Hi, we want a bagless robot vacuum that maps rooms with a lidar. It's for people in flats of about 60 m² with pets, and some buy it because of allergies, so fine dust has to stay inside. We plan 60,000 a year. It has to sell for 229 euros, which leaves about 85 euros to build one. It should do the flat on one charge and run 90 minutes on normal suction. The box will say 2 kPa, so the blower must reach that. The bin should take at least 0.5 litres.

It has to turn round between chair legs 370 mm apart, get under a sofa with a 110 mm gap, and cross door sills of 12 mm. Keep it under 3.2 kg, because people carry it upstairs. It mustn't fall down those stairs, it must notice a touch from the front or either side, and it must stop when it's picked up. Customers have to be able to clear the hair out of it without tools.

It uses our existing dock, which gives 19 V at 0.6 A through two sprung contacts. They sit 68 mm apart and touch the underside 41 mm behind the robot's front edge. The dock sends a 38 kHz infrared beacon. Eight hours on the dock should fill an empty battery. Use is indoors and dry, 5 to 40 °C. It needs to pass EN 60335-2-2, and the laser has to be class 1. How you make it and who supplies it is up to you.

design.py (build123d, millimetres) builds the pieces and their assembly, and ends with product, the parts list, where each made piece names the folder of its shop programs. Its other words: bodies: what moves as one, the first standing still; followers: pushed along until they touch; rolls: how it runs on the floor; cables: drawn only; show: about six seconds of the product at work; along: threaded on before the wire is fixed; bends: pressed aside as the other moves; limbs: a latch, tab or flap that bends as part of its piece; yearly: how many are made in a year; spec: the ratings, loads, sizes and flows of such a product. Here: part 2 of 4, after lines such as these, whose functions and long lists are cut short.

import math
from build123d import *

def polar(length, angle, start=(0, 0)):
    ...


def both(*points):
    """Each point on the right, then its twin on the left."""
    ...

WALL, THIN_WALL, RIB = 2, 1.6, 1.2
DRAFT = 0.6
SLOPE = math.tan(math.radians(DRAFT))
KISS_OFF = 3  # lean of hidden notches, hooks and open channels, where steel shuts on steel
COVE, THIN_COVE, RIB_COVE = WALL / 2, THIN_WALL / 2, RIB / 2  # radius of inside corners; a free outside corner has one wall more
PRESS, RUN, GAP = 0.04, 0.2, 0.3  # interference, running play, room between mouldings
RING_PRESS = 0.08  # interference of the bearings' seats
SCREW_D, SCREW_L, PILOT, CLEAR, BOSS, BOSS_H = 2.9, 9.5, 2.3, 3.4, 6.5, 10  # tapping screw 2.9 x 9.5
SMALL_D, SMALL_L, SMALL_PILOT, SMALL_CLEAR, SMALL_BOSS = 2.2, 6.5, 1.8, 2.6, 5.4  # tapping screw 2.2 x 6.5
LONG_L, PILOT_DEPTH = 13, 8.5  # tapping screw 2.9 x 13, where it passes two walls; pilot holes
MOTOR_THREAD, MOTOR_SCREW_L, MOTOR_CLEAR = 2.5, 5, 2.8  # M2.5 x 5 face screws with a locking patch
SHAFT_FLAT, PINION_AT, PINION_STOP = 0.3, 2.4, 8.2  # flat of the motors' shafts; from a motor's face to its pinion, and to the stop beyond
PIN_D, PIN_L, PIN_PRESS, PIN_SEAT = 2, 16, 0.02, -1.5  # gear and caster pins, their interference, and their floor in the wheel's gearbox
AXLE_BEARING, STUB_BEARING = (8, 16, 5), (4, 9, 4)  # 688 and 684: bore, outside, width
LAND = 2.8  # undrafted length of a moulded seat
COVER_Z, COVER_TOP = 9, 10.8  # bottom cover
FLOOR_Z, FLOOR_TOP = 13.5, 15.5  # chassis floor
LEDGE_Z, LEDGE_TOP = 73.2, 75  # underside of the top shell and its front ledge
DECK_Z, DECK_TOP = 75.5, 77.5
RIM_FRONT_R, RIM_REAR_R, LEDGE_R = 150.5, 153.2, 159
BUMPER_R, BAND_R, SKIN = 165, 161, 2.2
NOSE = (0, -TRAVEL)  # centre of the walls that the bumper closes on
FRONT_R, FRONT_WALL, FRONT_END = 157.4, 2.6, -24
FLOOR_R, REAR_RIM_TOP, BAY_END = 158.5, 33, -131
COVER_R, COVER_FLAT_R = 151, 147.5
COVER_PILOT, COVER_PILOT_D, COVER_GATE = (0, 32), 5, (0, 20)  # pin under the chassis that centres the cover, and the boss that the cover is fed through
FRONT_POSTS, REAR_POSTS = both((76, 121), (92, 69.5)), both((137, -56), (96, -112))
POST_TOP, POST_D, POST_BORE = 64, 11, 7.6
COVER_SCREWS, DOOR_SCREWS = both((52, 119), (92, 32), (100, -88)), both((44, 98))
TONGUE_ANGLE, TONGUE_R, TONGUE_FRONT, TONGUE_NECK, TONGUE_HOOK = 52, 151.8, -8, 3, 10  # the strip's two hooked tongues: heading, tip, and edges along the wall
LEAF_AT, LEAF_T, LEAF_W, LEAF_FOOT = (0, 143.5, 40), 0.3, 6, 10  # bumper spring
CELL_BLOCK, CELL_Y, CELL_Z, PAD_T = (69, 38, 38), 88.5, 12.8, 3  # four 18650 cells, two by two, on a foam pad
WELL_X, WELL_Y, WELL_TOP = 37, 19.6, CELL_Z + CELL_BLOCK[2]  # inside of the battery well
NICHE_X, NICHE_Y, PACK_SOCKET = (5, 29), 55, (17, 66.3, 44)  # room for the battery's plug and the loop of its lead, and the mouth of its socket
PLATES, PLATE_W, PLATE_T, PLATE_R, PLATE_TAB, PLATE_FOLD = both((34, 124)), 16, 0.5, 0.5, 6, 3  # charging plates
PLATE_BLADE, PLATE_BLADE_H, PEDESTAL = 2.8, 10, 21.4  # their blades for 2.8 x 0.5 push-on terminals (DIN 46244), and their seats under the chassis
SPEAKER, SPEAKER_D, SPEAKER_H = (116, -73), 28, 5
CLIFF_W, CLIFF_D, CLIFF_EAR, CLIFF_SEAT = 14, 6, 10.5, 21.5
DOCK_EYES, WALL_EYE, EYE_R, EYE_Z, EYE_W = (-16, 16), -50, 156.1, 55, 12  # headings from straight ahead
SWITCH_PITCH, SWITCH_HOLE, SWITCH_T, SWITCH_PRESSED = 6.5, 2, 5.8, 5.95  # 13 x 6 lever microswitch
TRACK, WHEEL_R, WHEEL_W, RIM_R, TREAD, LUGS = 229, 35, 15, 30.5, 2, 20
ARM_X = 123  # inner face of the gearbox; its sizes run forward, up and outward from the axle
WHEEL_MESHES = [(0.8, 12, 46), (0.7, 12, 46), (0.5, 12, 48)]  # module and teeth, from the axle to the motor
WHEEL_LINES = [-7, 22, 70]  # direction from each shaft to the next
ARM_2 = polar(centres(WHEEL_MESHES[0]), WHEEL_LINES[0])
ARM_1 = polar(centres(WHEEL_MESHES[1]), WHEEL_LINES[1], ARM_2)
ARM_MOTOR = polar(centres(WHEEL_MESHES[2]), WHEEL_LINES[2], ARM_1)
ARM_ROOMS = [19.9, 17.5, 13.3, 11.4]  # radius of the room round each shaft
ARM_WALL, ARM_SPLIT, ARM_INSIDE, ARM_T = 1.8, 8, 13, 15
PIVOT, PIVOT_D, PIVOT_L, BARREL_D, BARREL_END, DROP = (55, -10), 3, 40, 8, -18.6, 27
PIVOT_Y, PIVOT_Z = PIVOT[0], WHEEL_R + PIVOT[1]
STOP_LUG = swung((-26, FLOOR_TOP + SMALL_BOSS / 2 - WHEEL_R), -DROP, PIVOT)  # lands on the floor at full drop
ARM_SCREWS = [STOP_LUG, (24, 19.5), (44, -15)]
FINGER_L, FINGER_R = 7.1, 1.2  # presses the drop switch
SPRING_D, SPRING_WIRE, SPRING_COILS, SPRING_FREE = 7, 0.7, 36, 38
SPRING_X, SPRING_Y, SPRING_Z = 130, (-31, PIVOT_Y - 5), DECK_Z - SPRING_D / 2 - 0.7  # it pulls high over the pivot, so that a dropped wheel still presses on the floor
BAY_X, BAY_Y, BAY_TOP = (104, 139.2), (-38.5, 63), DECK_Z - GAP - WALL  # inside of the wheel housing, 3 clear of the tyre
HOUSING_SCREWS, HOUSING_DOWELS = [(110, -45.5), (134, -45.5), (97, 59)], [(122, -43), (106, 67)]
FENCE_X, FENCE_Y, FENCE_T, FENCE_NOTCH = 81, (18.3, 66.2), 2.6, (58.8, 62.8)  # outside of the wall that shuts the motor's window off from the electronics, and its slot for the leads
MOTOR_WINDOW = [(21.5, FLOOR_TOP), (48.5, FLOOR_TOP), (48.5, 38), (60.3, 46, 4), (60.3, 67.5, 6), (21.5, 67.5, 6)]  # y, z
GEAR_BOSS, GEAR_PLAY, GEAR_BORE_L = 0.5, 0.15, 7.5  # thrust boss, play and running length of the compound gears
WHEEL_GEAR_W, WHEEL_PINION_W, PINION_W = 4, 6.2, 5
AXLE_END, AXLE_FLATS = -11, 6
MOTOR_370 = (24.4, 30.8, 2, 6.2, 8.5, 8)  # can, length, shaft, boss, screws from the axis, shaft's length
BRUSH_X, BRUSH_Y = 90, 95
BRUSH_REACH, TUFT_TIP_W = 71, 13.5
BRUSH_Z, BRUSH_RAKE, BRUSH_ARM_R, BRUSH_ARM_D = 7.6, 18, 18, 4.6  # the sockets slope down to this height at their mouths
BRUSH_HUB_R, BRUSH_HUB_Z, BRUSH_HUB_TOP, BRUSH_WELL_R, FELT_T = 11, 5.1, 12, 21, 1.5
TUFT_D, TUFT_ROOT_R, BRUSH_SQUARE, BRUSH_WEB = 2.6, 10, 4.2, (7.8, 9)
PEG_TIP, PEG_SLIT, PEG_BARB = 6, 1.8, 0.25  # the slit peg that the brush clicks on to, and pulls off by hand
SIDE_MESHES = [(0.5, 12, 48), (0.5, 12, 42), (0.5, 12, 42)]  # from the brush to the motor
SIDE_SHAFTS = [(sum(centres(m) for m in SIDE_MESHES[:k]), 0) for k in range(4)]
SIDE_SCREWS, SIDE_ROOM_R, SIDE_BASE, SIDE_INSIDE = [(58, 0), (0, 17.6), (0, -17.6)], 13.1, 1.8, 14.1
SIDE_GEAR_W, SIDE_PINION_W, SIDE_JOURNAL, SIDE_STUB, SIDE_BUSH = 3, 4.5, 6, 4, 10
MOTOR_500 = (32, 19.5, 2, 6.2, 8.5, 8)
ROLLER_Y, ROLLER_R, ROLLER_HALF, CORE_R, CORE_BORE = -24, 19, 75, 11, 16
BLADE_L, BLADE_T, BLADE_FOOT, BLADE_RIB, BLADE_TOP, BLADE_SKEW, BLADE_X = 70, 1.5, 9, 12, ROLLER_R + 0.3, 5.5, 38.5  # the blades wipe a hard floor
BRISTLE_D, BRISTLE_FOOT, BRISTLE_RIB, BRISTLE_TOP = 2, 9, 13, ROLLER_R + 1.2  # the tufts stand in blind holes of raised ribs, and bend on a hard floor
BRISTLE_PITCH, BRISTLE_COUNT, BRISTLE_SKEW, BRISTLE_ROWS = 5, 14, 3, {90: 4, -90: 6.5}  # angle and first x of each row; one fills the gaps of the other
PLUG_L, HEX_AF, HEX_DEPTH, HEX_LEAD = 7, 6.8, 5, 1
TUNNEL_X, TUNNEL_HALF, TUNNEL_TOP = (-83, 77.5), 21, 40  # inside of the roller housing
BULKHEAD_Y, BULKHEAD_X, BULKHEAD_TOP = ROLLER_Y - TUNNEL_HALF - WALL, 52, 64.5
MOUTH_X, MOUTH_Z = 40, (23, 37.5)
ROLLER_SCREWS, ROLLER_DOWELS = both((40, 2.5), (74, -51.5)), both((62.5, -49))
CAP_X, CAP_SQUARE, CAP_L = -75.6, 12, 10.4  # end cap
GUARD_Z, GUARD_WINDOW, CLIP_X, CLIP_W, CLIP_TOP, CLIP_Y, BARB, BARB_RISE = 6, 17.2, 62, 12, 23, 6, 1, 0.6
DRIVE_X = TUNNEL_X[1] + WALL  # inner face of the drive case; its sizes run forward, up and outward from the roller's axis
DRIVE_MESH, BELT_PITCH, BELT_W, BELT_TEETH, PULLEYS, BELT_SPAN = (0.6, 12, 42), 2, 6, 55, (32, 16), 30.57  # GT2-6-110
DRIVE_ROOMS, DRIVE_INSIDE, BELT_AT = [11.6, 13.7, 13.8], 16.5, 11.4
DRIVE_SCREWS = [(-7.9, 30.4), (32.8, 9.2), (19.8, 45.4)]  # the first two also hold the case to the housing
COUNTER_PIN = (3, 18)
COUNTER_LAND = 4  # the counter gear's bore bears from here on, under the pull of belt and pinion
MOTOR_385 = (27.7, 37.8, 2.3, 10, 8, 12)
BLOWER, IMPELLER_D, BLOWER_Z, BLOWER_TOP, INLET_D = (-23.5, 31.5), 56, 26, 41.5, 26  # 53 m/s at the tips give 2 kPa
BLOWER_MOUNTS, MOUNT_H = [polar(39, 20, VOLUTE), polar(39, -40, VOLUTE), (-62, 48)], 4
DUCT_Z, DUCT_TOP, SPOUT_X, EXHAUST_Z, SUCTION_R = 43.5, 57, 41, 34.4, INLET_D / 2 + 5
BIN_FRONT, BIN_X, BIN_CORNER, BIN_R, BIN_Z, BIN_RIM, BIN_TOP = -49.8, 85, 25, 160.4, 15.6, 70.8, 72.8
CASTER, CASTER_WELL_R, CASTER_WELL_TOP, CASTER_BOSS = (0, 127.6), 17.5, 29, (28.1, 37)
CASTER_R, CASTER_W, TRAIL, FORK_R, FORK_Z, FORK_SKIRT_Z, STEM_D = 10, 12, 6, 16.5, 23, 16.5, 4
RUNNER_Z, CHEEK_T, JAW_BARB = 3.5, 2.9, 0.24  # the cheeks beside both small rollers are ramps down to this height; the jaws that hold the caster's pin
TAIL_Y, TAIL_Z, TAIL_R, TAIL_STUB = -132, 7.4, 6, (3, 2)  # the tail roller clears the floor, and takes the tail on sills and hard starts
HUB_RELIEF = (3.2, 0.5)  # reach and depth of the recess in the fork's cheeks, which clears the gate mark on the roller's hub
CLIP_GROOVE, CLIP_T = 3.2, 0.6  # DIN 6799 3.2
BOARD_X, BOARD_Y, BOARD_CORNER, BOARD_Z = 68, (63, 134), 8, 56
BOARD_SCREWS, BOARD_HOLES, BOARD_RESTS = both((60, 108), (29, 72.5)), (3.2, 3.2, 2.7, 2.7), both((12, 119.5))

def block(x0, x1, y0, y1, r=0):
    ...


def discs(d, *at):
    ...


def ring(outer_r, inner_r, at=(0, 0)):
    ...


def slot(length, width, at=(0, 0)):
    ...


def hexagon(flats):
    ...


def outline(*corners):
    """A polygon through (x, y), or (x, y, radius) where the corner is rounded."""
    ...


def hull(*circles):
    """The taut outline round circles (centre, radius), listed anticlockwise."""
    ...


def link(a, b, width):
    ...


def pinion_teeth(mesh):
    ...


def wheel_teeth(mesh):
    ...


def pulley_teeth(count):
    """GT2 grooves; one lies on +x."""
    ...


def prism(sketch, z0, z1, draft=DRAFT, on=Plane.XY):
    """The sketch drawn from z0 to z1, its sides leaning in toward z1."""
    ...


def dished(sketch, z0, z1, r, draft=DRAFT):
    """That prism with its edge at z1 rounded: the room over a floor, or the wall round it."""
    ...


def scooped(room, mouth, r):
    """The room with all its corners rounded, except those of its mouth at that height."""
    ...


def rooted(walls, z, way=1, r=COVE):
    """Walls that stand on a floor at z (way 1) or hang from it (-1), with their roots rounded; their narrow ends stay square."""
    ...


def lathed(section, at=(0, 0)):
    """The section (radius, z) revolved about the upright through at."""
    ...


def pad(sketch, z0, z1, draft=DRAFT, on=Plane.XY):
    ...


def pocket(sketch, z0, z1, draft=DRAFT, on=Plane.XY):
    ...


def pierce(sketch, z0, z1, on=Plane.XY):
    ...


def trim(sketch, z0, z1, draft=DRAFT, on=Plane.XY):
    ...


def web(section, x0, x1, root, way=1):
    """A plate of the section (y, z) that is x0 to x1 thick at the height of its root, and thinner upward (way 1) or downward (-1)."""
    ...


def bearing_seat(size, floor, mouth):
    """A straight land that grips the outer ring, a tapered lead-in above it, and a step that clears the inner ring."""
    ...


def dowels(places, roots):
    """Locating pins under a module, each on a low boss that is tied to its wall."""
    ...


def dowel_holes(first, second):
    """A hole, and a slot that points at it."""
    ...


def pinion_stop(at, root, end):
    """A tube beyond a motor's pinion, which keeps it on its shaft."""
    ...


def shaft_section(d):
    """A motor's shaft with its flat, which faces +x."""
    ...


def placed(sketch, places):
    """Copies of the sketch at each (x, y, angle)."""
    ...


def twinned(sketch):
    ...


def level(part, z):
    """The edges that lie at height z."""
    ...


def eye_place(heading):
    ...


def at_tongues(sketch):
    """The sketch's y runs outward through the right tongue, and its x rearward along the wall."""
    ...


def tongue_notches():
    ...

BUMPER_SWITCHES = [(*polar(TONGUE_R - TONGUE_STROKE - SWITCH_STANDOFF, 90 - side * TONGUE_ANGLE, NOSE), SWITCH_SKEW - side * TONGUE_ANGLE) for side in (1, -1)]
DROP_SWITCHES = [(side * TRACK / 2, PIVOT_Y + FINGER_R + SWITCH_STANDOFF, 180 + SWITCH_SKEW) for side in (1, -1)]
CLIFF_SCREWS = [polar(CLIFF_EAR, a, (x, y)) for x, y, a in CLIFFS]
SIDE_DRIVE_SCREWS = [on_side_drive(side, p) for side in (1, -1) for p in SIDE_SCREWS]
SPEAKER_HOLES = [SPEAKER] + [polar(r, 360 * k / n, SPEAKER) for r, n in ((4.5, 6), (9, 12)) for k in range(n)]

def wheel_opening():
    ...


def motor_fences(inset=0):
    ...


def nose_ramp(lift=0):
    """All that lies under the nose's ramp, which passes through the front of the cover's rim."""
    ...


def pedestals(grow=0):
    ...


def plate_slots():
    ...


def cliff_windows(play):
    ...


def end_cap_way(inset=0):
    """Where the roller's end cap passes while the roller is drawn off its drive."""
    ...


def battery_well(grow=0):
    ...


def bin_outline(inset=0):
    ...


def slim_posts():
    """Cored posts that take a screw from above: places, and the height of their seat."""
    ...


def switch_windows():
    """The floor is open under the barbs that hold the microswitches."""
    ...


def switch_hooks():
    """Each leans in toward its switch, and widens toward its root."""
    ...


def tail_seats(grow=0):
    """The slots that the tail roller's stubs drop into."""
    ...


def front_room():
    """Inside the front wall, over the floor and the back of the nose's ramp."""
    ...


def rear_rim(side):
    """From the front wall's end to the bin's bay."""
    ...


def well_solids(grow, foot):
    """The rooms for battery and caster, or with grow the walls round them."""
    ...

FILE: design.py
def make_chassis():
    with BuildPart() as chassis:
        front, rear = block(-180, 180, FRONT_END, 180), block(-180, 180, -180, FRONT_END + 1)
        pad((discs(2 * FRONT_R, NOSE) & front) + (discs(2 * FLOOR_R) & rear), FLOOR_Z, FLOOR_TOP, 0)

        # front wall with its notches, low rear rim, walls of the bin's bay
        pad(discs(2 * FRONT_R, NOSE) & front, FLOOR_TOP, LEDGE_Z)
        add(front_room(), mode=Mode.SUBTRACT)
        pocket(placed(block(-EYE_W / 2 - 0.4, EYE_W / 2 + 0.4, -5, 5), map(eye_place, (*DOCK_EYES, WALL_EYE))), LEDGE_Z, EYE_Z)
        pocket(block(-LEAF_FOOT / 2 - 0.6, LEAF_FOOT / 2 + 0.6, 145, 160), LEDGE_Z, LEAF_AT[2] - WALL)
        add([nose_ramp(), *tongue_notches()], mode=Mode.SUBTRACT)
        add([rear_rim(1), rear_rim(-1)])
        bay = (bin_outline(-2.8) - bin_outline(-0.4)) & twinned(outline((BIN_X - 40, BIN_FRONT - 26), (BIN_X - 10, BIN_FRONT + 4), (BIN_X + 5, BIN_FRONT + 4), (BIN_X + 5, BAY_END), (BIN_X - 1, BAY_END)))
        add(rooted(prism(bay, FLOOR_TOP, LEDGE_Z) + prism(motor_fences(), FLOOR_TOP, LEDGE_Z), FLOOR_TOP))
        pocket(twinned(block(FENCE_X - 1, FENCE_X + FENCE_T + 1, *FENCE_NOTCH)), LEDGE_Z, LEDGE_Z - 8)

        # floor ribs
        ribs = [link(a, b, RIB) for a, b in (((39, 104), (76, 121)), ((76, 121), (86, 127)), ((92, 65), (92, 32)), ((92, 32), (92, 2)), ((137, -56), (146, -60)),
                                             ((96, -112), (102, -119)), ((96, -112), (100, -88)), ((100, -88), (87, -88)), ((143, -42), (143, 40)))]
        pad(twinned(ribs[0] + ribs[1:]), FLOOR_TOP, FLOOR_TOP + 3, 0)

        # wells for battery and caster
        for well in rooted(well_solids(WALL, FLOOR_TOP), FLOOR_TOP):
            add(well)
        pad(discs(SMALL_BOSS, LEAF_AT[:2]), CASTER_WELL_TOP + 0.5, LEAF_AT[2])
        pad(discs(BOSS, *BOARD_SCREWS[2:]), WELL_TOP + 0.5, BOARD_Z)
        pad(discs(3.6, *BOARD_RESTS), CASTER_WELL_TOP + 0.5, BOARD_Z)
        add(well_solids(0, FLOOR_Z), mode=Mode.SUBTRACT)
        pad(discs(2 * STEM_D, CASTER), *CASTER_BOSS)
        pierce(discs(STEM_D + RUN, CASTER), *CASTER_BOSS)
        pierce(discs(SMALL_PILOT, LEAF_AT[:2]), LEAF_AT[2], LEAF_AT[2] - SMALL_L - 1)
        pad(discs(4, *BOARD_SCREWS[2:]), WELL_TOP, WELL_TOP - 1, 0)  # keeps the screws' tips from the cells
        pierce(discs(SMALL_PILOT, *BOARD_SCREWS[2:]), WELL_TOP - GAP, BOARD_Z)
        pierce(block(NICHE_X[0] + 1.5, NICHE_X[1] - 1.5, NICHE_Y + 1, NICHE_Y + 7.5, 1.5), WELL_TOP - COVE, WELL_TOP + WALL)  # passes the battery's plug

        # what reaches down through the cover: seats of the charging plates, its pilot, and the pegs that the tail roller bears on
        pad(pedestals() + discs(COVER_PILOT_D, COVER_PILOT), FLOOR_Z, COVER_Z)
        pocket(pedestals(-THIN_WALL), FLOOR_TOP, COVER_TOP)
        pierce(plate_slots(), COVER_Z, COVER_TOP)
        pad(tail_seats(-RUN) - block(-CASTER_W / 2 - 2 * RUN, CASTER_W / 2 + 2 * RUN, -180, 0), FLOOR_Z, TAIL_Z + TAIL_STUB[0] / 2 + RUN)

        # posts and bosses
        for places, top in ((FRONT_POSTS, POST_TOP), (REAR_POSTS, POST_TOP - WALL)):
            add(rooted(prism(discs(POST_D, *places), FLOOR_TOP, top), FLOOR_TOP))
            pocket(discs(POST_BORE, *places), FLOOR_Z, top - WALL)
            pierce(discs(CLEAR, *places), top - WALL, top)
        for at in FRONT_POSTS[:2]:  # sockets that locate the shell by two of its bosses; the second is a slot
            add(lathed(outline((BOSS / 2, POST_TOP), (POST_D / 2 - 0.7, POST_TOP), (POST_D / 2 - 0.7, POST_TOP + WALL), (BOSS / 2 + 0.7, POST_TOP + WALL), (BOSS / 2, POST_TOP + 1)), at))
        pierce(slot(2 * POST_D, BOSS, FRONT_POSTS[1]), POST_TOP, POST_TOP + WALL)
        for places, top in slim_posts():
            add(rooted(prism(discs(BOSS + 1, *places), FLOOR_TOP, top), FLOOR_TOP))
            pocket(discs(4.2, *places), FLOOR_Z, top - BOSS_H)
            pierce(discs(PILOT, *places), top - BOSS_H, top)
        pad(discs(BOSS, *COVER_SCREWS, *DOOR_SCREWS), FLOOR_TOP, FLOOR_Z + BOSS_H)
        pocket(discs(PILOT + 0.1, *COVER_SCREWS, *DOOR_SCREWS), FLOOR_Z, FLOOR_Z + PILOT_DEPTH)
        pad(discs(BOSS, *BLOWER_MOUNTS), FLOOR_TOP, BLOWER_Z)
        pocket(discs(PILOT + 0.1, *BLOWER_MOUNTS), BLOWER_Z, FLOOR_TOP)
        pad(discs(SMALL_BOSS - 0.6, *CLIFF_SCREWS), FLOOR_TOP, CLIFF_SEAT)
        pierce(discs(SMALL_PILOT, *CLIFF_SCREWS), CLIFF_SEAT, FLOOR_TOP)
        pad(placed(discs(SWITCH_HOLE - 0.1, *both((SWITCH_PITCH / 2, 0))), BUMPER_SWITCHES + DROP_SWITCHES), FLOOR_TOP, FLOOR_TOP + SWITCH_T - 1, 0)
        add(switch_hooks())
        add(switch_windows(), mode=Mode.SUBTRACT)
        pin_end = BAY_X[1] + WALL - PIVOT_L - GAP
        pad(twinned(block(pin_end - THIN_WALL, pin_end, PIVOT_Y - 5, PIVOT_Y + 1.2)), FLOOR_TOP, PIVOT_Z + WALL)  # the wheels' pivot pins lie between these tabs and the front wall
        pad(ring(SPEAKER_D / 2 + RIB + 0.1, SPEAKER_D / 2 + 0.1, SPEAKER), FLOOR_TOP, FLOOR_TOP + 3, 0)

        # openings in the floor
        pierce(discs(BOSS, COVER_GATE), FLOOR_Z, FLOOR_Z + 0.6)  # clears the cover's gate mark
        tunnel = block(*TUNNEL_X, ROLLER_Y - TUNNEL_HALF, ROLLER_Y + TUNNEL_HALF, 2) + block(DRIVE_X - 0.4, DRIVE_X + 22.5, ROLLER_Y - 15, ROLLER_Y + 17.5, 2)
        tunnel += block(TUNNEL_X[1] - 1, DRIVE_X, ROLLER_Y - CAP_SQUARE / 2, ROLLER_Y + CAP_SQUARE / 2)
        openings = [wheel_opening(), tunnel, end_cap_way(), twinned(block(CLIP_X - CLIP_W / 2 - 0.5, CLIP_X + CLIP_W / 2 + 0.5, -0.8, CLIP_Y + 1.5)),
                    block(-CASTER_W / 2 - RUN, CASTER_W / 2 + RUN, TAIL_Y - 4, TAIL_Y + 4), twinned(dowel_holes(*HOUSING_DOWELS)), dowel_holes(*ROLLER_DOWELS),
                    discs(SIDE_BUSH + RUN, *both((BRUSH_X, BRUSH_Y))), discs(2.4, *SPEAKER_HOLES), discs(CLEAR, *both(*HOUSING_SCREWS), *ROLLER_SCREWS, *SIDE_DRIVE_SCREWS)]
        pierce(openings[0] + openings[1:], FLOOR_Z, FLOOR_TOP)
        pierce(cliff_windows(0.1) + at_tongues(block(0, TONGUE_HOOK + GAP, TONGUE_R - GAP, FRONT_R) & discs(2 * (FRONT_R - FRONT_WALL))), FLOOR_Z, FLOOR_TOP + 1)
    return chassis.part


def screw_cups(places):
    """Sunk seats for screws that go up into the chassis floor."""
    pad(discs(BOSS + 3, *places), COVER_TOP, FLOOR_Z, 0)
    pierce(discs(BOSS, *places), COVER_Z, FLOOR_Z - WALL)
    pierce(discs(CLEAR, *places), FLOOR_Z - WALL, FLOOR_Z)


def door_outline(grow=0):
    ears = twinned(link((WELL_X - 5, DOOR_SCREWS[0][1]), DOOR_SCREWS[0], 12 + 2 * grow))
    return battery_well(1.5 + grow) + ears


def make_bottom_cover():
    front, rear = ROLLER_Y + TUNNEL_HALF + WALL + GAP, BULKHEAD_Y - GAP
    brushes, x = both((BRUSH_X, BRUSH_Y)), CASTER_W / 2 + RUN
    runner = outline(*[c for way in (1, -1) for c in [(TAIL_Y + way * 4, RUNNER_Z, 4), (TAIL_Y + way * 16, COVER_Z), (TAIL_Y + way * 16, COVER_TOP - 1)][::way]])
    with BuildPart() as cover:
        add(lathed(outline((0, COVER_Z), (COVER_FLAT_R, COVER_Z, 2), (COVER_R, FLOOR_Z - 1), (COVER_R, FLOOR_Z), (COVER_R - WALL, FLOOR_Z),
                           (COVER_FLAT_R - 0.8, COVER_TOP, COVE), (0, COVER_TOP)), NOSE))
        add(nose_ramp(2.2) & lathed(outline((0, COVER_TOP), (COVER_FLAT_R, COVER_TOP), (COVER_R - WALL / 2, FLOOR_Z), (0, FLOOR_Z)), NOSE)[0])
        pad((discs(2 * BRUSH_WELL_R + 3, *brushes) + discs(2 * CASTER_WELL_R + 3, CASTER)) & discs(2 * (COVER_FLAT_R + 1), NOSE), COVER_TOP, FLOOR_Z, 0)
        add(nose_ramp(), mode=Mode.SUBTRACT)
        pad(Sketch([block(-70, 70, y - RIB / 2, y + RIB / 2).face() for y in (-120, -95, -70, COVER_GATE[1], 45)]) + discs(3.6, COVER_GATE), COVER_TOP, FLOOR_Z, 0)
        screw_cups(COVER_SCREWS)
        for side in (1, -1):
            add(web(runner, side * x, side * (x + TAIL_STUB[1] + THIN_WALL), COVER_TOP, -1))
        pocket(tail_seats(), COVER_TOP, TAIL_Z - TAIL_STUB[0] / 2 - 0.1)
        guard = block(TUNNEL_X[0] - WALL - GAP, DRIVE_X + 0.1, rear, front, 1) + block(DRIVE_X, DRIVE_X + 19.5, ROLLER_Y - 14.5, ROLLER_Y + 16.5)
        guard += twinned(block(CLIP_X - CLIP_W / 2 - 0.5, CLIP_X + CLIP_W / 2 + 0.5, -5, CLIP_Y + RUN))
        openings = [wheel_opening(), guard, end_cap_way(), door_outline(GAP), discs(2 * BRUSH_WELL_R, *brushes), discs(2 * CASTER_WELL_R, CASTER), block(-8, 8, CELL_Y, CASTER[1]), pedestals(GAP),
                    cliff_windows(GAP), discs(2.4, *SPEAKER_HOLES), discs(COVER_PILOT_D + RUN, COVER_PILOT), block(-x, x, TAIL_Y - TAIL_R - 1, TAIL_Y + TAIL_R + 1)]
        pierce(openings[0] + openings[1:], COVER_Z, FLOOR_Z)
    return cover.part


def make_battery_door():
    with BuildPart() as door:
        pad(door_outline(), COVER_Z, COVER_TOP, 0)
        pad(battery_well(1.5) - battery_well(0.3), COVER_TOP, FLOOR_Z, 0)
        screw_cups(DOOR_SCREWS)
    return door.part


def make_battery_pad():
    with BuildPart() as cushion:
        pad(block(-30, 30, -14, 14, 2), 0, PAD_T, 0)
    return cushion.part


PLATE_TAB_H = COVER_TOP - COVER_Z + PLATE_FOLD - 2 * PLATE_R + math.pi / 2 * (PLATE_R + PLATE_T / 2)  # before it is folded


def plate_face():
    deep = PLATE_W / 2 - PLATE_T - PLATE_R - 0.5
    return block(-PLATE_W / 2, deep, -deep, deep, 1.5)


def charging_plate(folded):
    """The plate lies under z = 0; its two tabs go up through its seat and are folded over it, and its blade stands free."""
    t, r, half, high = PLATE_T, PLATE_R, PLATE_W / 2, COVER_TOP - COVER_Z
    inside = half - t
    tip = [(half, high + t, r + t), (inside - PLATE_FOLD, high + t), (inside - PLATE_FOLD, high), (inside, high, r)]
    if not folded:
        tip = [(half, PLATE_TAB_H), (inside, PLATE_TAB_H)]
    right = [(half, -t, r + t), *tip, (inside, 0, r)]
    with BuildPart() as plate:
        pad(outline(*right, *[(-c[0], *c[1:]) for c in right[::-1]]), -PLATE_TAB / 2, PLATE_TAB / 2, 0, Plane.YZ)
        pad(plate_face(), -t, 0, 0)
        pad(outline((0, 0), (0, -t), (half, -t, r + t), (half, PLATE_BLADE_H), (inside, PLATE_BLADE_H), (inside, 0, r)), -PLATE_BLADE / 2, PLATE_BLADE / 2, 0, Plane.XZ)
    return plate.part


def make_charging_plate():
    return charging_plate(True)


# ================================================================ caster
def hub_relief():
    reach, x = HUB_RELIEF[0], CASTER_W / 2 + RUN + HUB_RELIEF[1]
    return prism(block(-x, x, -TRAIL - reach, -TRAIL + reach), CASTER_R + reach, 0, -DRAFT)[0]


def make_caster_fork():
    """Its cheeks are runners that lift it onto a sill. The pin snaps in from below past two jaws, and pulls out with the roller for cleaning."""
    axle, r, x = Pos(-TRAIL, CASTER_R), PIN_D / 2, CASTER_W / 2 + RUN
    cheek = outline((FORK_R, FORK_Z), (FORK_R, COVER_Z + WALL), (0.5, RUNNER_Z - 0.2, 4), (-TRAIL - 2.8, CASTER_R - 2.6), (-TRAIL - 3, FORK_Z))
    slit = axle * outline((-2, -8), (-1.6, -2.8), (JAW_BARB - r, -0.7), (JAW_BARB - r, 0), (-0.7, 7), (0.25, 7), (0.4, -8))
    seat = axle * (discs(PIN_D) + outline((0, 0), (r, 0), (r + 0.5, -8), (0, -8)))
    ends = prism(block(-PIN_L / 2 - 0.25, PIN_L / 2 + 0.25, -FORK_R, FORK_R), 0, FORK_Z)[0]
    with BuildPart() as fork:
        for side in (1, -1):
            add(web(cheek - slit - (seat & block(-FORK_R, -TRAIL, 0, FORK_Z)), side * (x - 0.15), side * (x + CHEEK_T), FORK_Z, -1))
        trim(discs(2 * FORK_R - 0.6), FORK_Z, 0)
        add([prism(seat, -PIN_L, PIN_L, 0, Plane.YZ)[0] & ends, hub_relief()], mode=Mode.SUBTRACT)
        add(lathed(outline((0, FORK_Z + WALL), (FORK_R - 0.15, FORK_Z + WALL, 1), (FORK_R, FORK_SKIRT_Z), (FORK_R - RIB, FORK_SKIRT_Z), (FORK_R - RIB - 0.15, FORK_Z), (0, FORK_Z))))
        pad(discs(2 * STEM_D), FORK_Z + WALL, CASTER_BOSS[0], 0)
        pierce(discs(STEM_D - PRESS), FORK_Z, CASTER_BOSS[0])
    return fork.part


def make_caster_roller():
    half = CASTER_W / 2
    with BuildPart() as roller:
        add(lathed(outline((0, -half), (CASTER_R - 0.2, -half, 1.5), (CASTER_R, 0), (CASTER_R - 0.2, half, 1.5), (0, half))))
        for side in (1, -1):
            pocket(ring(CASTER_R - 2.5, 2.8), side * half, side)
        pierce(discs(PIN_D + RUN), -half, half)
    return roller.part


def make_tail_roller():
    half = CASTER_W / 2
    with BuildPart() as roller:
        add(lathed(outline((0, -half), (TAIL_R - 0.2, -half, 1), (TAIL_R, 0), (TAIL_R - 0.2, half, 1), (0, half))))
        for side in (1, -1):
            pocket(ring(TAIL_R - 1.8, TAIL_STUB[0] / 2 + 0.2), side * half, side)
            pad(discs(TAIL_STUB[0]), side * half, side * (half + TAIL_STUB[1]), 0)
    return roller.part


STEM_GROOVE = CASTER_BOSS[1] + 0.2 - FORK_Z  # from under the head
STEM_L, STEM_HEAD = STEM_GROOVE + 2.5, (7, 1.4)


def make_caster_stem():
    with BuildPart() as stem:
        pad(discs(STEM_HEAD[0]), -STEM_HEAD[1], 0, 0)
        pad(discs(STEM_D), 0, STEM_L, 0)
        chamfer(level(stem, STEM_L), 0.4)
        pierce(ring(STEM_D, CLIP_GROOVE / 2), STEM_GROOVE, STEM_GROOVE + CLIP_T + 0.05)
    return stem.part


# ================================================================ gears, which run greased in closed cases
def pinion(mesh, shaft):
    with BuildPart() as gear:
        pad(pinion_teeth(mesh), 0, PINION_W, 0)
        pierce(shaft_section(shaft - PRESS), 0, PINION_W)
        add(lathed(outline((0, 0), (shaft / 2 + GAP, 0), (0, shaft / 2 + GAP))), mode=Mode.SUBTRACT)  # lead-in
    return gear.part


def compound_gear(mesh, width, small, small_width, pin=PIN_D, nose=0, land=0):
    """Thrust boss, wheel, small gear and a further boss, its nose, in one, from z = 0 up. The bore's running length starts at land."""
    top = GEAR_BOSS + width
    relief = discs(pin + RUN + 0.06)
    with BuildPart() as gear:
        pad(wheel_teeth(mesh), GEAR_BOSS, top, 0)
        pierce(ring(mesh[0] * (mesh[2] / 2 - 4.5), pin / 2 + 2), GEAR_BOSS, top - WALL)
        pad(discs(pin + 2.4), 0, GEAR_BOSS, 0)
        pad(small, top, top + small_width, 0)
        if nose:
            pad(discs(pin + 4.4), top + small_width, top + small_width + nose, 10)
        pierce(discs(pin + GEAR_PLAY), 0, top + small_width + nose)
        pocket(relief, top + small_width + nose, land + GEAR_BORE_L)
        if land:
            pocket(relief, 0, land)
    return gear.part


def gate_relief(at, pin, face, way):
    """A groove round a gear's pin, which clears the mark of the gear's gate."""
    pierce(ring(pin / 2 + 2.4, pin / 2 + 0.7, at), face, face + 0.5 * way)


def make_motor_pinion():
    return pinion(WHEEL_MESHES[2], MOTOR_370[2])


def make_wheel_gear_1():
    return compound_gear(WHEEL_MESHES[2], WHEEL_GEAR_W, pinion_teeth(WHEEL_MESHES[1]), WHEEL_PINION_W)


def make_wheel_gear_2():
    return compound_gear(WHEEL_MESHES[1], WHEEL_GEAR_W, pinion_teeth(WHEEL_MESHES[0]), WHEEL_PINION_W)


def make_side_gear():
    return compound_gear(SIDE_MESHES[1], SIDE_GEAR_W, pinion_teeth(SIDE_MESHES[0]), SIDE_PINION_W)


def make_roller_pinion():
    return pinion(DRIVE_MESH, MOTOR_385[2])


def make_counter_gear():
    room = DRIVE_INSIDE - WALL - 2 * GEAR_PLAY - GEAR_BOSS - PINION_W
    return compound_gear(DRIVE_MESH, PINION_W, pulley_teeth(PULLEYS[1]), BELT_W + 1, COUNTER_PIN[0], room - BELT_W - 1, COUNTER_LAND)


# ================================================================ wheel module
AXLE_SEAT = WALL - AXLE_BEARING[2]  # floor of the axle bearing's seat
STUB_SEAT = ARM_INSIDE + 0.5  # floor of the outer bearing's seat
WHEEL_WEB = AXLE_END + ARM_X - TRACK / 2  # outward from the middle of the tread


def axle_flats(play=0):
    return discs(AXLE_BEARING[0] + play) & block(-9, 9, -(AXLE_FLATS + play) / 2, (AXLE_FLATS + play) / 2)


def make_axle_gear():
    z0, z1 = WALL + 0.65, ARM_SPLIT - 0.15
    stub = STUB_SEAT - STUB_BEARING[2]
    with BuildPart() as gear:
        pad(wheel_teeth(WHEEL_MESHES[0]), z0, z1, 0)
        pierce(ring(14.5, 5.2), z0, z0 + 1.4)
        pierce(ring(14.5, 2.8), z1 - 1.4, z1)
        pad(discs(AXLE_BEARING[0] + 2.4), WALL, z0, 0)
        pad(discs(AXLE_BEARING[0] + RING_PRESS), AXLE_SEAT, WALL, 0)
        pad(axle_flats(), AXLE_SEAT, AXLE_END)
        pad(discs(STUB_BEARING[0] + 1.6), z1, stub - GEAR_PLAY, 0)
        pad(discs(STUB_BEARING[0] - PRESS / 2), stub - GEAR_PLAY, STUB_SEAT - 0.2, 0)
        chamfer(level(gear, STUB_SEAT - 0.2), 0.4)
        pocket(discs(PILOT + 0.1), AXLE_END, z0 + 1.4)
    return gear.part


def make_wheel():
    half, web = WHEEL_W / 2, WHEEL_WEB
    lean, hub_r, hub_end = half * SLOPE, AXLE_BEARING[0] / 2 + 1.5, web + AXLE_SEAT - AXLE_END - 0.1
    with BuildPart() as wheel:
        add(lathed(outline((0, web - WALL), (RIM_R - WALL, web - WALL, COVE), (RIM_R - WALL + lean, -half), (RIM_R - lean, -half), (RIM_R, web), (RIM_R - 2 * lean, half),
                           (RIM_R - WALL + 2 * lean, half), (RIM_R - WALL, web, COVE), (hub_r, web, COVE), (hub_r - (hub_end - web) * SLOPE, hub_end), (0, hub_end))))
        pad(placed(block(4.5, RIM_R - 1.5, -RIB / 2, RIB / 2), [(0, 0, 60 * k) for k in range(6)]), web - WALL, web - WALL - 2.5, 0)
        pocket(axle_flats(0.1), hub_end, web)
        pierce(discs(CLEAR), web - WALL, web)
    return wheel.part


def rim_envelope():
    half, web = WHEEL_W / 2, WHEEL_WEB
    return lathed(outline((0, -half), (RIM_R - half * SLOPE, -half), (RIM_R, web), (RIM_R - 2 * half * SLOPE, half), (0, half)))


def make_tyre():
    half = WHEEL_W / 2
    groove = outline((WHEEL_R - TREAD, -1.7), (WHEEL_R + 1, -2.6), (WHEEL_R + 1, 2.6), (WHEEL_R - TREAD, 1.7))
    with BuildPart() as tyre:
        add(lathed(outline((0, -half), (WHEEL_R - 0.15, -half, 1.2), (WHEEL_R, 0), (WHEEL_R - 0.15, half, 1.2), (0, half))))
        for side, shift in ((1, 0), (-1, 0.5)):  # two staggered rows of lugs
            pocket(placed(groove, [(0, 0, 360 * (k + shift) / LUGS) for k in range(LUGS)]), side * half, 0)
        add(rim_envelope(), mode=Mode.SUBTRACT)
    return tyre.part


def arm_outline(grow=0):
    circles = [(at, r + grow) for at, r in zip([(0, 0), ARM_2, ARM_1, ARM_MOTOR], ARM_ROOMS)]
    return hull(circles[0], circles[1]) + hull(circles[1], circles[2]) + hull(circles[2], circles[3])


EAR_ROOTS = [polar(ARM_ROOMS[0] + 0.5, 115), polar(ARM_ROOMS[1] + 0.5, 85, ARM_2), polar(ARM_ROOMS[2] + 0.5, -95, ARM_1)]


def arm_flange(inset=0):
    """Ears for the lid's screws, the stop lug and the web to the pivot."""
    ears = [link(at, root, SMALL_BOSS - 2 * inset) for at, root in zip(ARM_SCREWS, EAR_ROOTS)]
    return (hull((ARM_1, 11), (PIVOT, BARREL_D / 2 - inset)) + ears) - arm_outline(0.5)


def motor_screws(motor, at, heading):
    return [polar(motor[4], heading + a, at) for a in (90, -90)]


def gearbox_case():
    u, v = SPRING_Y[1] - 1, SPRING_Z - WHEEL_R
    seat_r, screws = AXLE_BEARING[1] / 2 + WALL, motor_screws(MOTOR_370, ARM_MOTOR, WHEEL_LINES[2])
    with BuildPart() as case:
        add(dished(arm_outline(ARM_WALL), ARM_SPLIT, 0, COVE + ARM_WALL))
        pad(arm_flange(0.5), ARM_SPLIT, ARM_SPLIT - WALL)
        pad(discs(SMALL_BOSS, *ARM_SCREWS), ARM_SPLIT, 0)
        pad(Sketch([link(at, root, 3.6).face() for at, root in zip(ARM_SCREWS, EAR_ROOTS)]), ARM_SPLIT, 0.5)
        pad(outline((u - 2.5, v - 2.5, 2), (u + 2, v - 2.5, COVE), (u + 2, v - 5, COVE), (u, v - 4.5), (u, v - 7), (u + 9.5, v - 13), (u + 9.5, v - 2, 3), (u + 5, v + 2.5, 3),
                    (u - 2.5, v + 2.5, 2)), ARM_SPLIT, ARM_SPLIT - WALL, 0)  # spring eye, with a round throat
        pad(discs(BARREL_D, PIVOT), ARM_SPLIT, BARREL_END)
        pad(link(PIVOT, polar(ARM_ROOMS[2], -48, ARM_1), BARREL_D - 1.5), ARM_SPLIT, 0.5)  # ties the barrel to the wall
        pad(link(PIVOT, polar(FINGER_L, -90 - DROP, PIVOT), 2 * FINGER_R + 2 * SLOPE * (ARM_SPLIT - TRACK / 2 + ARM_X)), ARM_SPLIT, BARREL_END + 2)
        add(lathed(outline((0, 1), (seat_r + WALL, 1), (seat_r + WALL, 0), (seat_r, 0, COVE), (seat_r - 0.05, AXLE_SEAT - 1.5), (0, AXLE_SEAT - 1.5))))
        pad(discs(PIN_D + 3, ARM_1, ARM_2), 0, PIN_SEAT - 1.1, 0)
        add(dished(arm_outline(), ARM_SPLIT, WALL, COVE), mode=Mode.SUBTRACT)
        pierce(discs(2 * MOTOR_THREAD + GAP, *screws), WALL, WALL + COVE)  # flat seats for the screws' heads
        bearing_seat(AXLE_BEARING, AXLE_SEAT, WALL)
        pierce(discs(AXLE_BEARING[1] - 3), AXLE_SEAT - 1.5, AXLE_SEAT)
        pierce(discs(PIN_D - PIN_PRESS, ARM_1, ARM_2), PIN_SEAT, WALL)
        gate_relief(ARM_2, PIN_D, WALL, -1)
        pierce(discs(MOTOR_370[3] + 0.1, ARM_MOTOR) + discs(MOTOR_CLEAR, *screws), 0, WALL)
        pocket(discs(SMALL_PILOT + 0.05, *ARM_SCREWS), ARM_SPLIT, ARM_SPLIT - SMALL_L)
        pierce(discs(WALL, (u, v)), ARM_SPLIT - WALL, ARM_SPLIT)
        pocket(discs(PIVOT_D + 0.9, PIVOT), ARM_SPLIT, BARREL_END + 3)
        pierce(discs(PIVOT_D + RUN, PIVOT), BARREL_END, BARREL_END + 3)
    return case.part

def gearbox_lid():
    end = BAY_X[1] - ARM_X - 0.4
    with BuildPart() as lid:
        add(dished(arm_outline(ARM_WALL), ARM_SPLIT, ARM_T, COVE + ARM_WALL))
        pad(arm_flange(), ARM_SPLIT, ARM_SPLIT + WALL, 0)
        pad(discs(BARREL_D - 1.5, PIVOT), ARM_SPLIT, end)
        add(dished(arm_outline(), ARM_SPLIT, ARM_INSIDE, COVE), mode=Mode.SUBTRACT)
        pad(discs(STUB_BEARING[1] + 3), ARM_INSIDE, STUB_SEAT - STUB_BEARING[2])
        bearing_seat(STUB_BEARING, STUB_SEAT, STUB_SEAT - STUB_BEARING[2])
        pad(discs(PIN_D + 3, ARM_1, ARM_2), ARM_T, end - 0.1, 0)
        pierce(discs(PIN_D + 0.05, ARM_1, ARM_2), ARM_INSIDE, PIN_SEAT + PIN_L + RUN)
        gate_relief(ARM_1, PIN_D, ARM_INSIDE, 1)
        pinion_stop(ARM_MOTOR, ARM_INSIDE, PINION_STOP)
        pierce(discs(SMALL_CLEAR, *ARM_SCREWS) + discs(PIVOT_D + RUN, PIVOT), ARM_SPLIT, end)
        pocket(discs(PIVOT_D + RUN + 0.15, PIVOT), end, ARM_SPLIT + LAND)
    return lid.part


def housing_outline(grow=0):
    (x0, x1), (y0, y1) = BAY_X, BAY_Y
    return outline((x0 - grow, y0 - grow, 2 + grow), (x1 + grow, y0 - grow, 2 + grow), (x1 + grow, y1 + grow, 6 + grow), (x0 - grow, y1 + grow, 2 + grow))


def wheel_bay(grow=0):
    corner = prism(ring(BUMPER_R, RIM_FRONT_R - 2 * WALL - 0.5 + grow), LEDGE_Z - GAP - WALL + grow, DECK_Z, 0)
    return dished(housing_outline(grow), FLOOR_TOP, BAY_TOP + grow, COVE + grow)[0] - corner


def switch_notch():
    """Room for the drop switch in the housing's front wall."""
    return prism(block(TRACK / 2 - 7, TRACK / 2 + 7, BAY_Y[1] - 1, BAY_Y[1] + 2.6), FLOOR_TOP + SWITCH_T + GAP, FLOOR_TOP, -KISS_OFF)[0]


def wheel_housing():
    """Its roof lies close under the deck, which shuts the spring's slot."""
    stop_z, rim = WHEEL_R + STOP_LUG[1] + SMALL_BOSS / 2, RIM_FRONT_R - WALL - 0.5
    roots = [(x, BAY_Y[0] - 1) for x, _ in HOUSING_SCREWS[:2]] + [(BAY_X[0] - 1, HOUSING_SCREWS[2][1])]
    with BuildPart() as housing:
        pad(housing_outline(WALL), FLOOR_TOP, BAY_TOP + WALL)
        fillet(level(housing, BAY_TOP + WALL), WALL)
        pierce(ring(BUMPER_R, rim), LEDGE_Z - GAP, DECK_Z)  # its corner passes under the shell's rim
        webs = [link(at, root, THIN_WALL) for at, root in zip(HOUSING_SCREWS, roots)]
        pad(discs(BOSS, *HOUSING_SCREWS) + webs, FLOOR_TOP, FLOOR_TOP + BOSS_H)
        dowels(HOUSING_DOWELS, [(HOUSING_DOWELS[0][0], BAY_Y[0]), (HOUSING_DOWELS[1][0] - 1.5, BAY_Y[1])])
        add(wheel_bay(), mode=Mode.SUBTRACT)
        pocket(discs(PILOT + 0.1, *HOUSING_SCREWS), FLOOR_TOP, FLOOR_TOP + PILOT_DEPTH)
        pad(block(ARM_X + GAP, ARM_X + GAP + WALL, BAY_Y[0], -14), BAY_TOP, stop_z)  # upper stop of the arm
        fillet(housing.edges(Select.NEW), RIB_COVE)
        pocket(block(SPRING_X - 4.2, SPRING_X + 4.2, BAY_Y[0] + GAP, SPRING_Y[1] + 6), BAY_TOP + WALL, SPRING_Z + 1)
        pad(outline((SPRING_X - 2.5, BAY_Y[0]), (SPRING_X + 2.5, BAY_Y[0]), (SPRING_X + 2.5, SPRING_Y[0] + 3.5, 2), (SPRING_X - 2.5, SPRING_Y[0] + 3.5, 2)), SPRING_Z - 1, SPRING_Z + 1, 0)
        pierce(discs(WALL, (SPRING_X, SPRING_Y[0] + 1)), SPRING_Z - 1, SPRING_Z + 1)
        pierce(outline(*MOTOR_WINDOW), BAY_X[0] - WALL, BAY_X[0] + 1, Plane.YZ)
        pierce(discs(PIVOT_D - PRESS, (PIVOT_Y, PIVOT_Z)), BAY_X[0] - WALL, BAY_X[1] + WALL, Plane.YZ)
        add(switch_notch(), mode=Mode.SUBTRACT)
    return housing.part


def mirrored(part, plane):
    with BuildPart() as other_hand:
        add(part)
        mirror(about=plane, mode=Mode.REPLACE)
    return other_hand.part


def make_right_gearbox_case():
    return gearbox_case()


def make_left_gearbox_case():
    return mirrored(gearbox_case(), Plane.XY)


def make_right_gearbox_lid():
    return gearbox_lid()


def make_left_gearbox_lid():
    return mirrored(gearbox_lid(), Plane.XY)


def make_right_wheel_housing():
    return wheel_housing()


def make_left_wheel_housing():
    return mirrored(wheel_housing(), Plane.YZ)


def coil(outer, wire, length):
    with BuildPart() as spring:
        pad(ring(outer / 2, outer / 2 - wire), 0, length, 0)
    return spring.part


def make_wheel_spring():
    return coil(SPRING_D, SPRING_WIRE, SPRING_Y[1] - SPRING_Y[0])


# ================================================================ side brush and its gearbox
SIDE_STEP = SIDE_GEAR_W + 1  # from one plane of gears to the next
SIDE_GEAR_L = GEAR_BOSS + SIDE_GEAR_W + SIDE_PINION_W
SIDE_GEAR_Z = SIDE_BASE + GEAR_PLAY  # underside of the lowest gear
SIDE_COLLAR = SIDE_GEAR_Z + SIDE_GEAR_L + GEAR_PLAY  # underside of the case's bosses


def side_outline(grow=0):
    return hull((SIDE_SHAFTS[0], SIDE_ROOM_R + grow), (SIDE_SHAFTS[3], SIDE_ROOM_R - 1.5 + grow))


def side_ears():
    ears = [link((x, y), (x, 0.75 * y) if y else (x - 4.5, y), BOSS) for x, y in SIDE_SCREWS]
    return ears[0] + ears[1:]


def make_side_gearbox_base():
    with BuildPart() as base:
        pad(side_outline(THIN_WALL) + side_ears(), 0, SIDE_BASE, 0)
        pad(discs(SIDE_BUSH), 0, FLOOR_Z - FLOOR_TOP, 0)
        pad(discs(PIN_D + 2.6, SIDE_SHAFTS[2]), SIDE_BASE, SIDE_BASE + SIDE_STEP)
        for k in (1, 2):
            gate_relief(SIDE_SHAFTS[k], PIN_D, SIDE_BASE + (k - 1) * SIDE_STEP, -1)
        pinion_stop(SIDE_SHAFTS[3], SIDE_BASE, SIDE_INSIDE + WALL - PINION_STOP)
        pierce(discs(SIDE_JOURNAL + RUN) + discs(PIN_D - PIN_PRESS, *SIDE_SHAFTS[1:3]) + discs(CLEAR, *SIDE_SCREWS), -WALL, SIDE_INSIDE)
    return base.part


def make_side_gearbox_case():
    top = SIDE_INSIDE + WALL
    with BuildPart() as case:
        pad(side_outline(THIN_WALL), SIDE_BASE, top)
        pad(side_ears(), SIDE_BASE, LONG_L + 0.5)
        pad(discs(PIN_D + 2.4, SIDE_SHAFTS[1]), top, top + 1, 0)  # caps one pin; the motor caps the other
        pocket(side_outline(), SIDE_BASE, SIDE_INSIDE)
        pad(discs(SIDE_STUB + 3.4) + discs(PIN_D + 2.4, SIDE_SHAFTS[1]), SIDE_INSIDE, SIDE_COLLAR)
        pierce(discs(SIDE_STUB + RUN), SIDE_COLLAR, SIDE_INSIDE)
        pocket(discs(PILOT + 0.1, *SIDE_SCREWS), SIDE_BASE, LONG_L - 1)
        pierce(discs(PIN_D + 0.05, *SIDE_SHAFTS[1:3]) + discs(MOTOR_500[3] + 0.1, SIDE_SHAFTS[3]) + discs(MOTOR_CLEAR, *motor_screws(MOTOR_500, SIDE_SHAFTS[3], 0)), SIDE_COLLAR, top)
    return case.part


def brush_square(play=0):
    return block(-(h := (BRUSH_SQUARE + play) / 2), h, -h, h, 0.4)


def make_side_output_gear():
    z0, hub = SIDE_GEAR_Z + GEAR_BOSS, BRUSH_HUB_TOP - FLOOR_TOP
    half, catch, tip = BRUSH_SQUARE / 2, BRUSH_WEB[0] - 0.1 - FLOOR_TOP, PEG_TIP - FLOOR_TOP
    barb = outline((half - 0.3, catch), (half, catch), (half + PEG_BARB, catch - 0.45), (half + PEG_BARB, catch - 0.65), (half, tip + 0.2), (half - 0.3, tip + 0.2))
    with BuildPart() as gear:
        pad(wheel_teeth(SIDE_MESHES[0]), z0, z0 + SIDE_GEAR_W + 0.5, 0)
        pierce(ring(9.5, SIDE_STUB / 2 + 0.7), z0 + WALL, z0 + SIDE_GEAR_W + 0.5)
        pad(discs(SIDE_JOURNAL + 2.5), SIDE_GEAR_Z, z0, 0)
        pad(discs(SIDE_JOURNAL), SIDE_GEAR_Z, hub)
        pad(discs(SIDE_STUB + 1.4), z0 + SIDE_GEAR_W + 0.5, SIDE_COLLAR - GEAR_PLAY)
        pad(discs(SIDE_STUB), SIDE_COLLAR - GEAR_PLAY, SIDE_INSIDE - 0.5, 0)
        chamfer(level(gear, SIDE_INSIDE - 0.5), 0.4)
        pad(brush_square(), hub, tip, 0)
        pad(twinned(barb), -1.5, 1.5, 0, Plane.XZ)
        pierce(block(-PEG_SLIT / 2, PEG_SLIT / 2, -BRUSH_SQUARE, BRUSH_SQUARE), tip, hub)
        pocket(discs(PEG_SLIT - RUN), hub, SIDE_COLLAR - 1.5)  # cores the shaft
    return gear.part


def socket_z(r):
    return BRUSH_Z + (BRUSH_ARM_R - r) * math.tan(math.radians(BRUSH_RAKE))


def brush_arms(d, r0, r1):
    """Three raked cylinders from the radius r0 to r1."""
    root, reach = Plane((r0, 0, socket_z(r0)), z_dir=(r1 - r0, 0, socket_z(r1) - socket_z(r0))), (r1 - r0) / math.cos(math.radians(BRUSH_RAKE))
    return [Rot(0, 0, 120 * k) * prism(discs(d), 0, reach, 0, root)[0] for k in range(3)]


def make_side_brush_hub():
    r = BRUSH_HUB_R
    with BuildPart() as hub:
        add(lathed(outline((0, BRUSH_HUB_Z), (r - 5, BRUSH_HUB_Z, 4), (r - 0.1, socket_z(r) - 1.2), (r, socket_z(r)), (r - 0.1, BRUSH_HUB_TOP), (0, BRUSH_HUB_TOP))))
        add(brush_arms(BRUSH_ARM_D, r - 2, BRUSH_ARM_R + 1))
        trim(discs(2 * BRUSH_ARM_R), 0, BRUSH_HUB_TOP, 0)
        pocket(ring(r - 2.2, 5), BRUSH_HUB_TOP, BRUSH_WEB[1] - 0.4)
        pierce(brush_square(0.1), BRUSH_WEB[0], BRUSH_HUB_TOP)
        pierce(discs(BRUSH_SQUARE + 2.2), BRUSH_HUB_Z, BRUSH_WEB[0])  # room for the peg's barbs
        add(brush_arms(TUFT_D, TUFT_ROOT_R, BRUSH_ARM_R + 1), mode=Mode.SUBTRACT)
    return hub.part


def make_side_tuft():
    """A bundle of nylon filaments that fans out. Left free, it would point 11 below the floor, which bends it up as a cantilever."""
    start, tip_h = BRUSH_ARM_R + 1, 2.4
    bent = tip_h / 2 - socket_z(BRUSH_REACH)

    def bundle(share):
        x, wide, depth = start + share * (BRUSH_REACH - start), TUFT_D - 0.3 + share * (TUFT_TIP_W - TUFT_D + 0.3), 0.1 + 0.5 * share
        z = socket_z(x) + bent * share ** 2 * (3 - share) / 2
        spots = [polar(1 - depth * (k % 2), 10 * k) for k in range(36)]
        return Wire.make_polygon([(x, wide / 2 * u * (0.5 + 0.5 / (1 - depth * (k % 2))), z + tip_h / 2 * v) for k, (u, v) in enumerate(spots)])
    with BuildPart() as tuft:
        add(brush_arms(TUFT_D, TUFT_ROOT_R, start + 0.6)[0])
        add(Solid.make_loft([bundle(k / 4) for k in range(5)], ruled=True))
    return tuft.part


def make_felt_washer():
    with BuildPart() as washer:
        pad(ring(SIDE_JOURNAL / 2 + 3.5, SIDE_JOURNAL / 2), 0, FELT_T, 0)  # it just fills the gap between hub and bush
    return washer.part


# ================================================================ roller
BLADES = [(side * BLADE_X, 0, side * BLADE_SKEW) for side in (1, -1)]
TUFT_RIBS = [(side * BLADE_X, 0, side * BRISTLE_SKEW) for side in (1, -1)]


def tuft_places(row):
    """A shallow V, like that of the blades."""
    places = [BRISTLE_ROWS[row] + BRISTLE_PITCH * k for k in range(BRISTLE_COUNT)]
    return both(*[(x, (x - BLADE_X) * math.tan(math.radians(BRISTLE_SKEW))) for x in places])


def core_bore(side):
    """Half of the roller's bore: the plug's seat, and the drafted room behind it."""
    seat = ROLLER_HALF - PLUG_L
    return prism(discs(CORE_BORE), side * ROLLER_HALF, side * seat, DRAFT, Plane.YZ) + prism(discs(CORE_BORE - 0.4), side * seat, side * WALL / 2, DRAFT, Plane.YZ)


def make_roller_core():
    """Its axis is x; the blades stand along z, the tufts along y."""
    rib = block(-BLADE_L / 2 - 1.2, BLADE_L / 2 + 1.2, -2.4, 2.4)
    with BuildPart() as core:
        pad(discs(2 * CORE_R), -ROLLER_HALF, ROLLER_HALF, 0, Plane.YZ)
        for row in BRISTLE_ROWS:
            blades, tufts = (Plane.XY.rotated((angle, 0, 0)) for angle in (row + 90, row))
            pad(placed(rib, BLADES), BLADE_FOOT - 1, BLADE_RIB, DRAFT, blades)
            pierce(placed(block(-BLADE_L / 2, BLADE_L / 2, -BLADE_T / 2, BLADE_T / 2), BLADES), BLADE_FOOT, BLADE_RIB, blades)
            pad(placed(rib, TUFT_RIBS), BRISTLE_FOOT, BRISTLE_RIB, DRAFT, tufts)
            pierce(discs(BRISTLE_D, *tuft_places(row)), BRISTLE_FOOT, BRISTLE_RIB, tufts)
        add(core_bore(1) + core_bore(-1), mode=Mode.SUBTRACT)
    return core.part


def make_roller_blade():
    with BuildPart() as blade:
        pad(block(-BLADE_L / 2, BLADE_L / 2, BLADE_FOOT, BLADE_TOP, 0.5), -BLADE_T / 2, BLADE_T / 2, 0)
    return blade.part


def make_roller_tuft():
    r = (BRISTLE_D + PRESS) / 2
    with BuildPart() as tuft:
        add(lathed(outline((0, BRISTLE_FOOT), (r, BRISTLE_FOOT), (r, BRISTLE_RIB), (r + 0.5, BRISTLE_TOP), (0, BRISTLE_TOP))))
    return tuft.part


def make_roller_drive_plug():
    """z = 0 is the roller's end; it goes in toward -z."""
    with BuildPart() as plug:
        pad(discs(CORE_BORE - 0.06), 0, -PLUG_L)
        pocket(ring(CORE_BORE / 2 - 1.3, HEX_AF / 2 + 2.1), -PLUG_L, -WALL)
        pocket(hexagon(HEX_AF + GAP), 0, -HEX_DEPTH)
        pocket(discs(HEX_AF + GAP + 2 * HEX_LEAD), 0, -1.5 * HEX_LEAD, 45)  # lead-in
    return plug.part


def make_roller_idle_plug():
    gap = -CAP_X - ROLLER_HALF
    with BuildPart() as plug:
        pad(discs(CORE_BORE - 0.06), 0, -PLUG_L)
        pocket(discs(CORE_BORE - 4), -PLUG_L, -WALL - 0.5)
        pad(discs(STUB_BEARING[0] + 1.6), 0, gap, 0)
        pad(discs(STUB_BEARING[0] + PRESS), gap, gap + STUB_BEARING[2], 0)
        chamfer(level(plug, gap + STUB_BEARING[2]), 0.4)
    return plug.part


def make_roller_end_cap():
    """Hair guard and square tail round the idle bearing; z runs away from the roller."""
    half = CAP_SQUARE / 2
    with BuildPart() as cap:
        pad(discs(2 * CORE_R - 1), 0, WALL, 0)
        pad(block(-half, half, -half, half, 1.5), WALL, CAP_L)
        bearing_seat(STUB_BEARING, STUB_BEARING[2], 0)
        pocket(discs(STUB_BEARING[1] - 2), STUB_BEARING[2], CAP_L - THIN_WALL)
    return cap.part


def tunnel_solid(grow=0):
    """The room that the roller turns in, or with grow the housing round it."""
    half, top = TUNNEL_HALF + grow, TUNNEL_TOP + grow
    lean = (top - FLOOR_TOP) * SLOPE
    section = outline((ROLLER_Y - half, FLOOR_TOP), (ROLLER_Y + half, FLOOR_TOP), (ROLLER_Y + half - lean, top, TUNNEL_HALF - 0.5 + grow), (ROLLER_Y - half + lean, top))
    with BuildPart() as tunnel:
        pad(section, -100, 100, 0, Plane.YZ)
        trim(block(TUNNEL_X[0] - grow, TUNNEL_X[1] + grow + (1 if grow else 0), -100, 100), FLOOR_TOP, top)
    return tunnel.part


def bulkhead_windows():
    """Dirt mouth and the duct's seat, seen from behind (x, z)."""
    return block(-MOUTH_X, MOUTH_X, *MOUTH_Z, 3) + block(-SPOUT_X - RUN, SPOUT_X + RUN, DUCT_Z - 0.1, DUCT_TOP + THIN_WALL + 0.1)


def on_drive(point):
    return ROLLER_Y + point[0], ROLLER_R + point[1]


def roller_notches():
    """For end cap and drive shaft; they open downward."""
    notches = [(TUNNEL_X[0] - 1, (CAP_SQUARE + RUN) / 2), (TUNNEL_X[1] + 1, AXLE_BEARING[0] / 2 + 0.9)]
    return [prism(block(x - 1.5, x + 1.5, ROLLER_Y - half, ROLLER_Y + half), ROLLER_R + half, FLOOR_TOP, -KISS_OFF)[0] for x, half in notches]


def make_roller_housing():
    top, rear = TUNNEL_TOP + WALL, BULKHEAD_Y + (TUNNEL_TOP + WALL - FLOOR_TOP) * SLOPE
    (y1, z1), (y2, z2) = map(on_drive, DRIVE_SCREWS[:2])
    face, lean = rear + 2.4, (BULKHEAD_TOP - top) * SLOPE
    bulkhead = outline((rear, top), (rear + lean, BULKHEAD_TOP), (face - lean, BULKHEAD_TOP), (face, top, COVE), (face + WALL, top), (face + WALL, top - 1), (rear + 1, top - 1))
    gusset = outline((rear + 1, top - 1), (rear + 18, top - 1), (rear + 1.5, BULKHEAD_TOP - 3))
    with BuildPart() as housing:
        add(tunnel_solid(WALL))
        add(web(bulkhead, -BULKHEAD_X, BULKHEAD_X, top - 1))
        for side in (1, -1):
            add(web(gusset, side * (SPOUT_X + 5), side * (SPOUT_X + 5 + THIN_WALL), top - 1))
        add(web(outline((rear + 0.5, top - 1), (y1 + 6, top - 1), (y1 + 4.5, z1 + 4, 3), (y1 - 5, z1 + 4, 3)), TUNNEL_X[1] - GAP, DRIVE_X + 1, top - 1))  # ears for the drive
        add(web(outline((-5, FLOOR_TOP), (y2 + 4, FLOOR_TOP), (y2 + 3.7, z2 + 3.4, 3), (-7, z2 + 3.4)), TUNNEL_X[1] - GAP, DRIVE_X + 1, FLOOR_TOP))
        pierce(link((y1, z1), (y1, z1 + 6), 4.6) + link((y2, z2), (y2, z2 + 6), 4.6), TUNNEL_X[1] - 1, TUNNEL_X[1], Plane.YZ)  # flat seats for the screws' heads
        ties = [link((x, y), (x, ROLLER_Y + math.copysign(TUNNEL_HALF + 1, y - ROLLER_Y)), THIN_WALL) for x, y in ROLLER_SCREWS]
        pad(discs(BOSS, *ROLLER_SCREWS) + ties, FLOOR_TOP, FLOOR_TOP + BOSS_H)
        dowels(ROLLER_DOWELS, [(x, BULKHEAD_Y + WALL) for x, _ in ROLLER_DOWELS])
        add(scooped(tunnel_solid().solid(), FLOOR_TOP, COVE), mode=Mode.SUBTRACT)
        pierce(block(DRIVE_X, 100, -100, 100), FLOOR_TOP, BULKHEAD_TOP)  # seat of the drive case
        pocket(discs(PILOT + 0.1, *ROLLER_SCREWS), FLOOR_TOP, FLOOR_TOP + PILOT_DEPTH)
        add(roller_notches(), mode=Mode.SUBTRACT)
        pierce(discs(SMALL_CLEAR, (y1, z1), (y2, z2)), TUNNEL_X[1], DRIVE_X, Plane.YZ)
        pierce(bulkhead_windows(), -BULKHEAD_Y, -BULKHEAD_Y - 3, Plane.XZ)
    return housing.part


def clip_section():
    """The guard's thumb clip (y, z): a hairpin whose outer leg carries the barb, high enough to click over the cover."""
    y0 = ROLLER_Y + TUNNEL_HALF + WALL
    return outline((y0 - 1, COVER_TOP), (y0 + 2.2, COVER_TOP), (y0 + 2.4, CLIP_TOP - 1.4), (CLIP_Y - 3, CLIP_TOP - 1.4), (CLIP_Y - 1.4, COVER_TOP), (CLIP_Y - 1.3, GUARD_Z + 1.5),
                   (CLIP_Y - 0.1, GUARD_Z + 1.5), (CLIP_Y, COVER_TOP + BARB_RISE - 0.25), (CLIP_Y + BARB, COVER_TOP + BARB_RISE), (CLIP_Y + BARB, COVER_TOP + BARB_RISE + 0.4),
                   (CLIP_Y - 0.45, FLOOR_Z + BARB_RISE), (CLIP_Y - 1.6, CLIP_TOP, 1),
                   (y0 + 1, CLIP_TOP, 1), (y0 + 0.8, FLOOR_Z - 0.5), (y0 - 1, FLOOR_Z - 0.5))
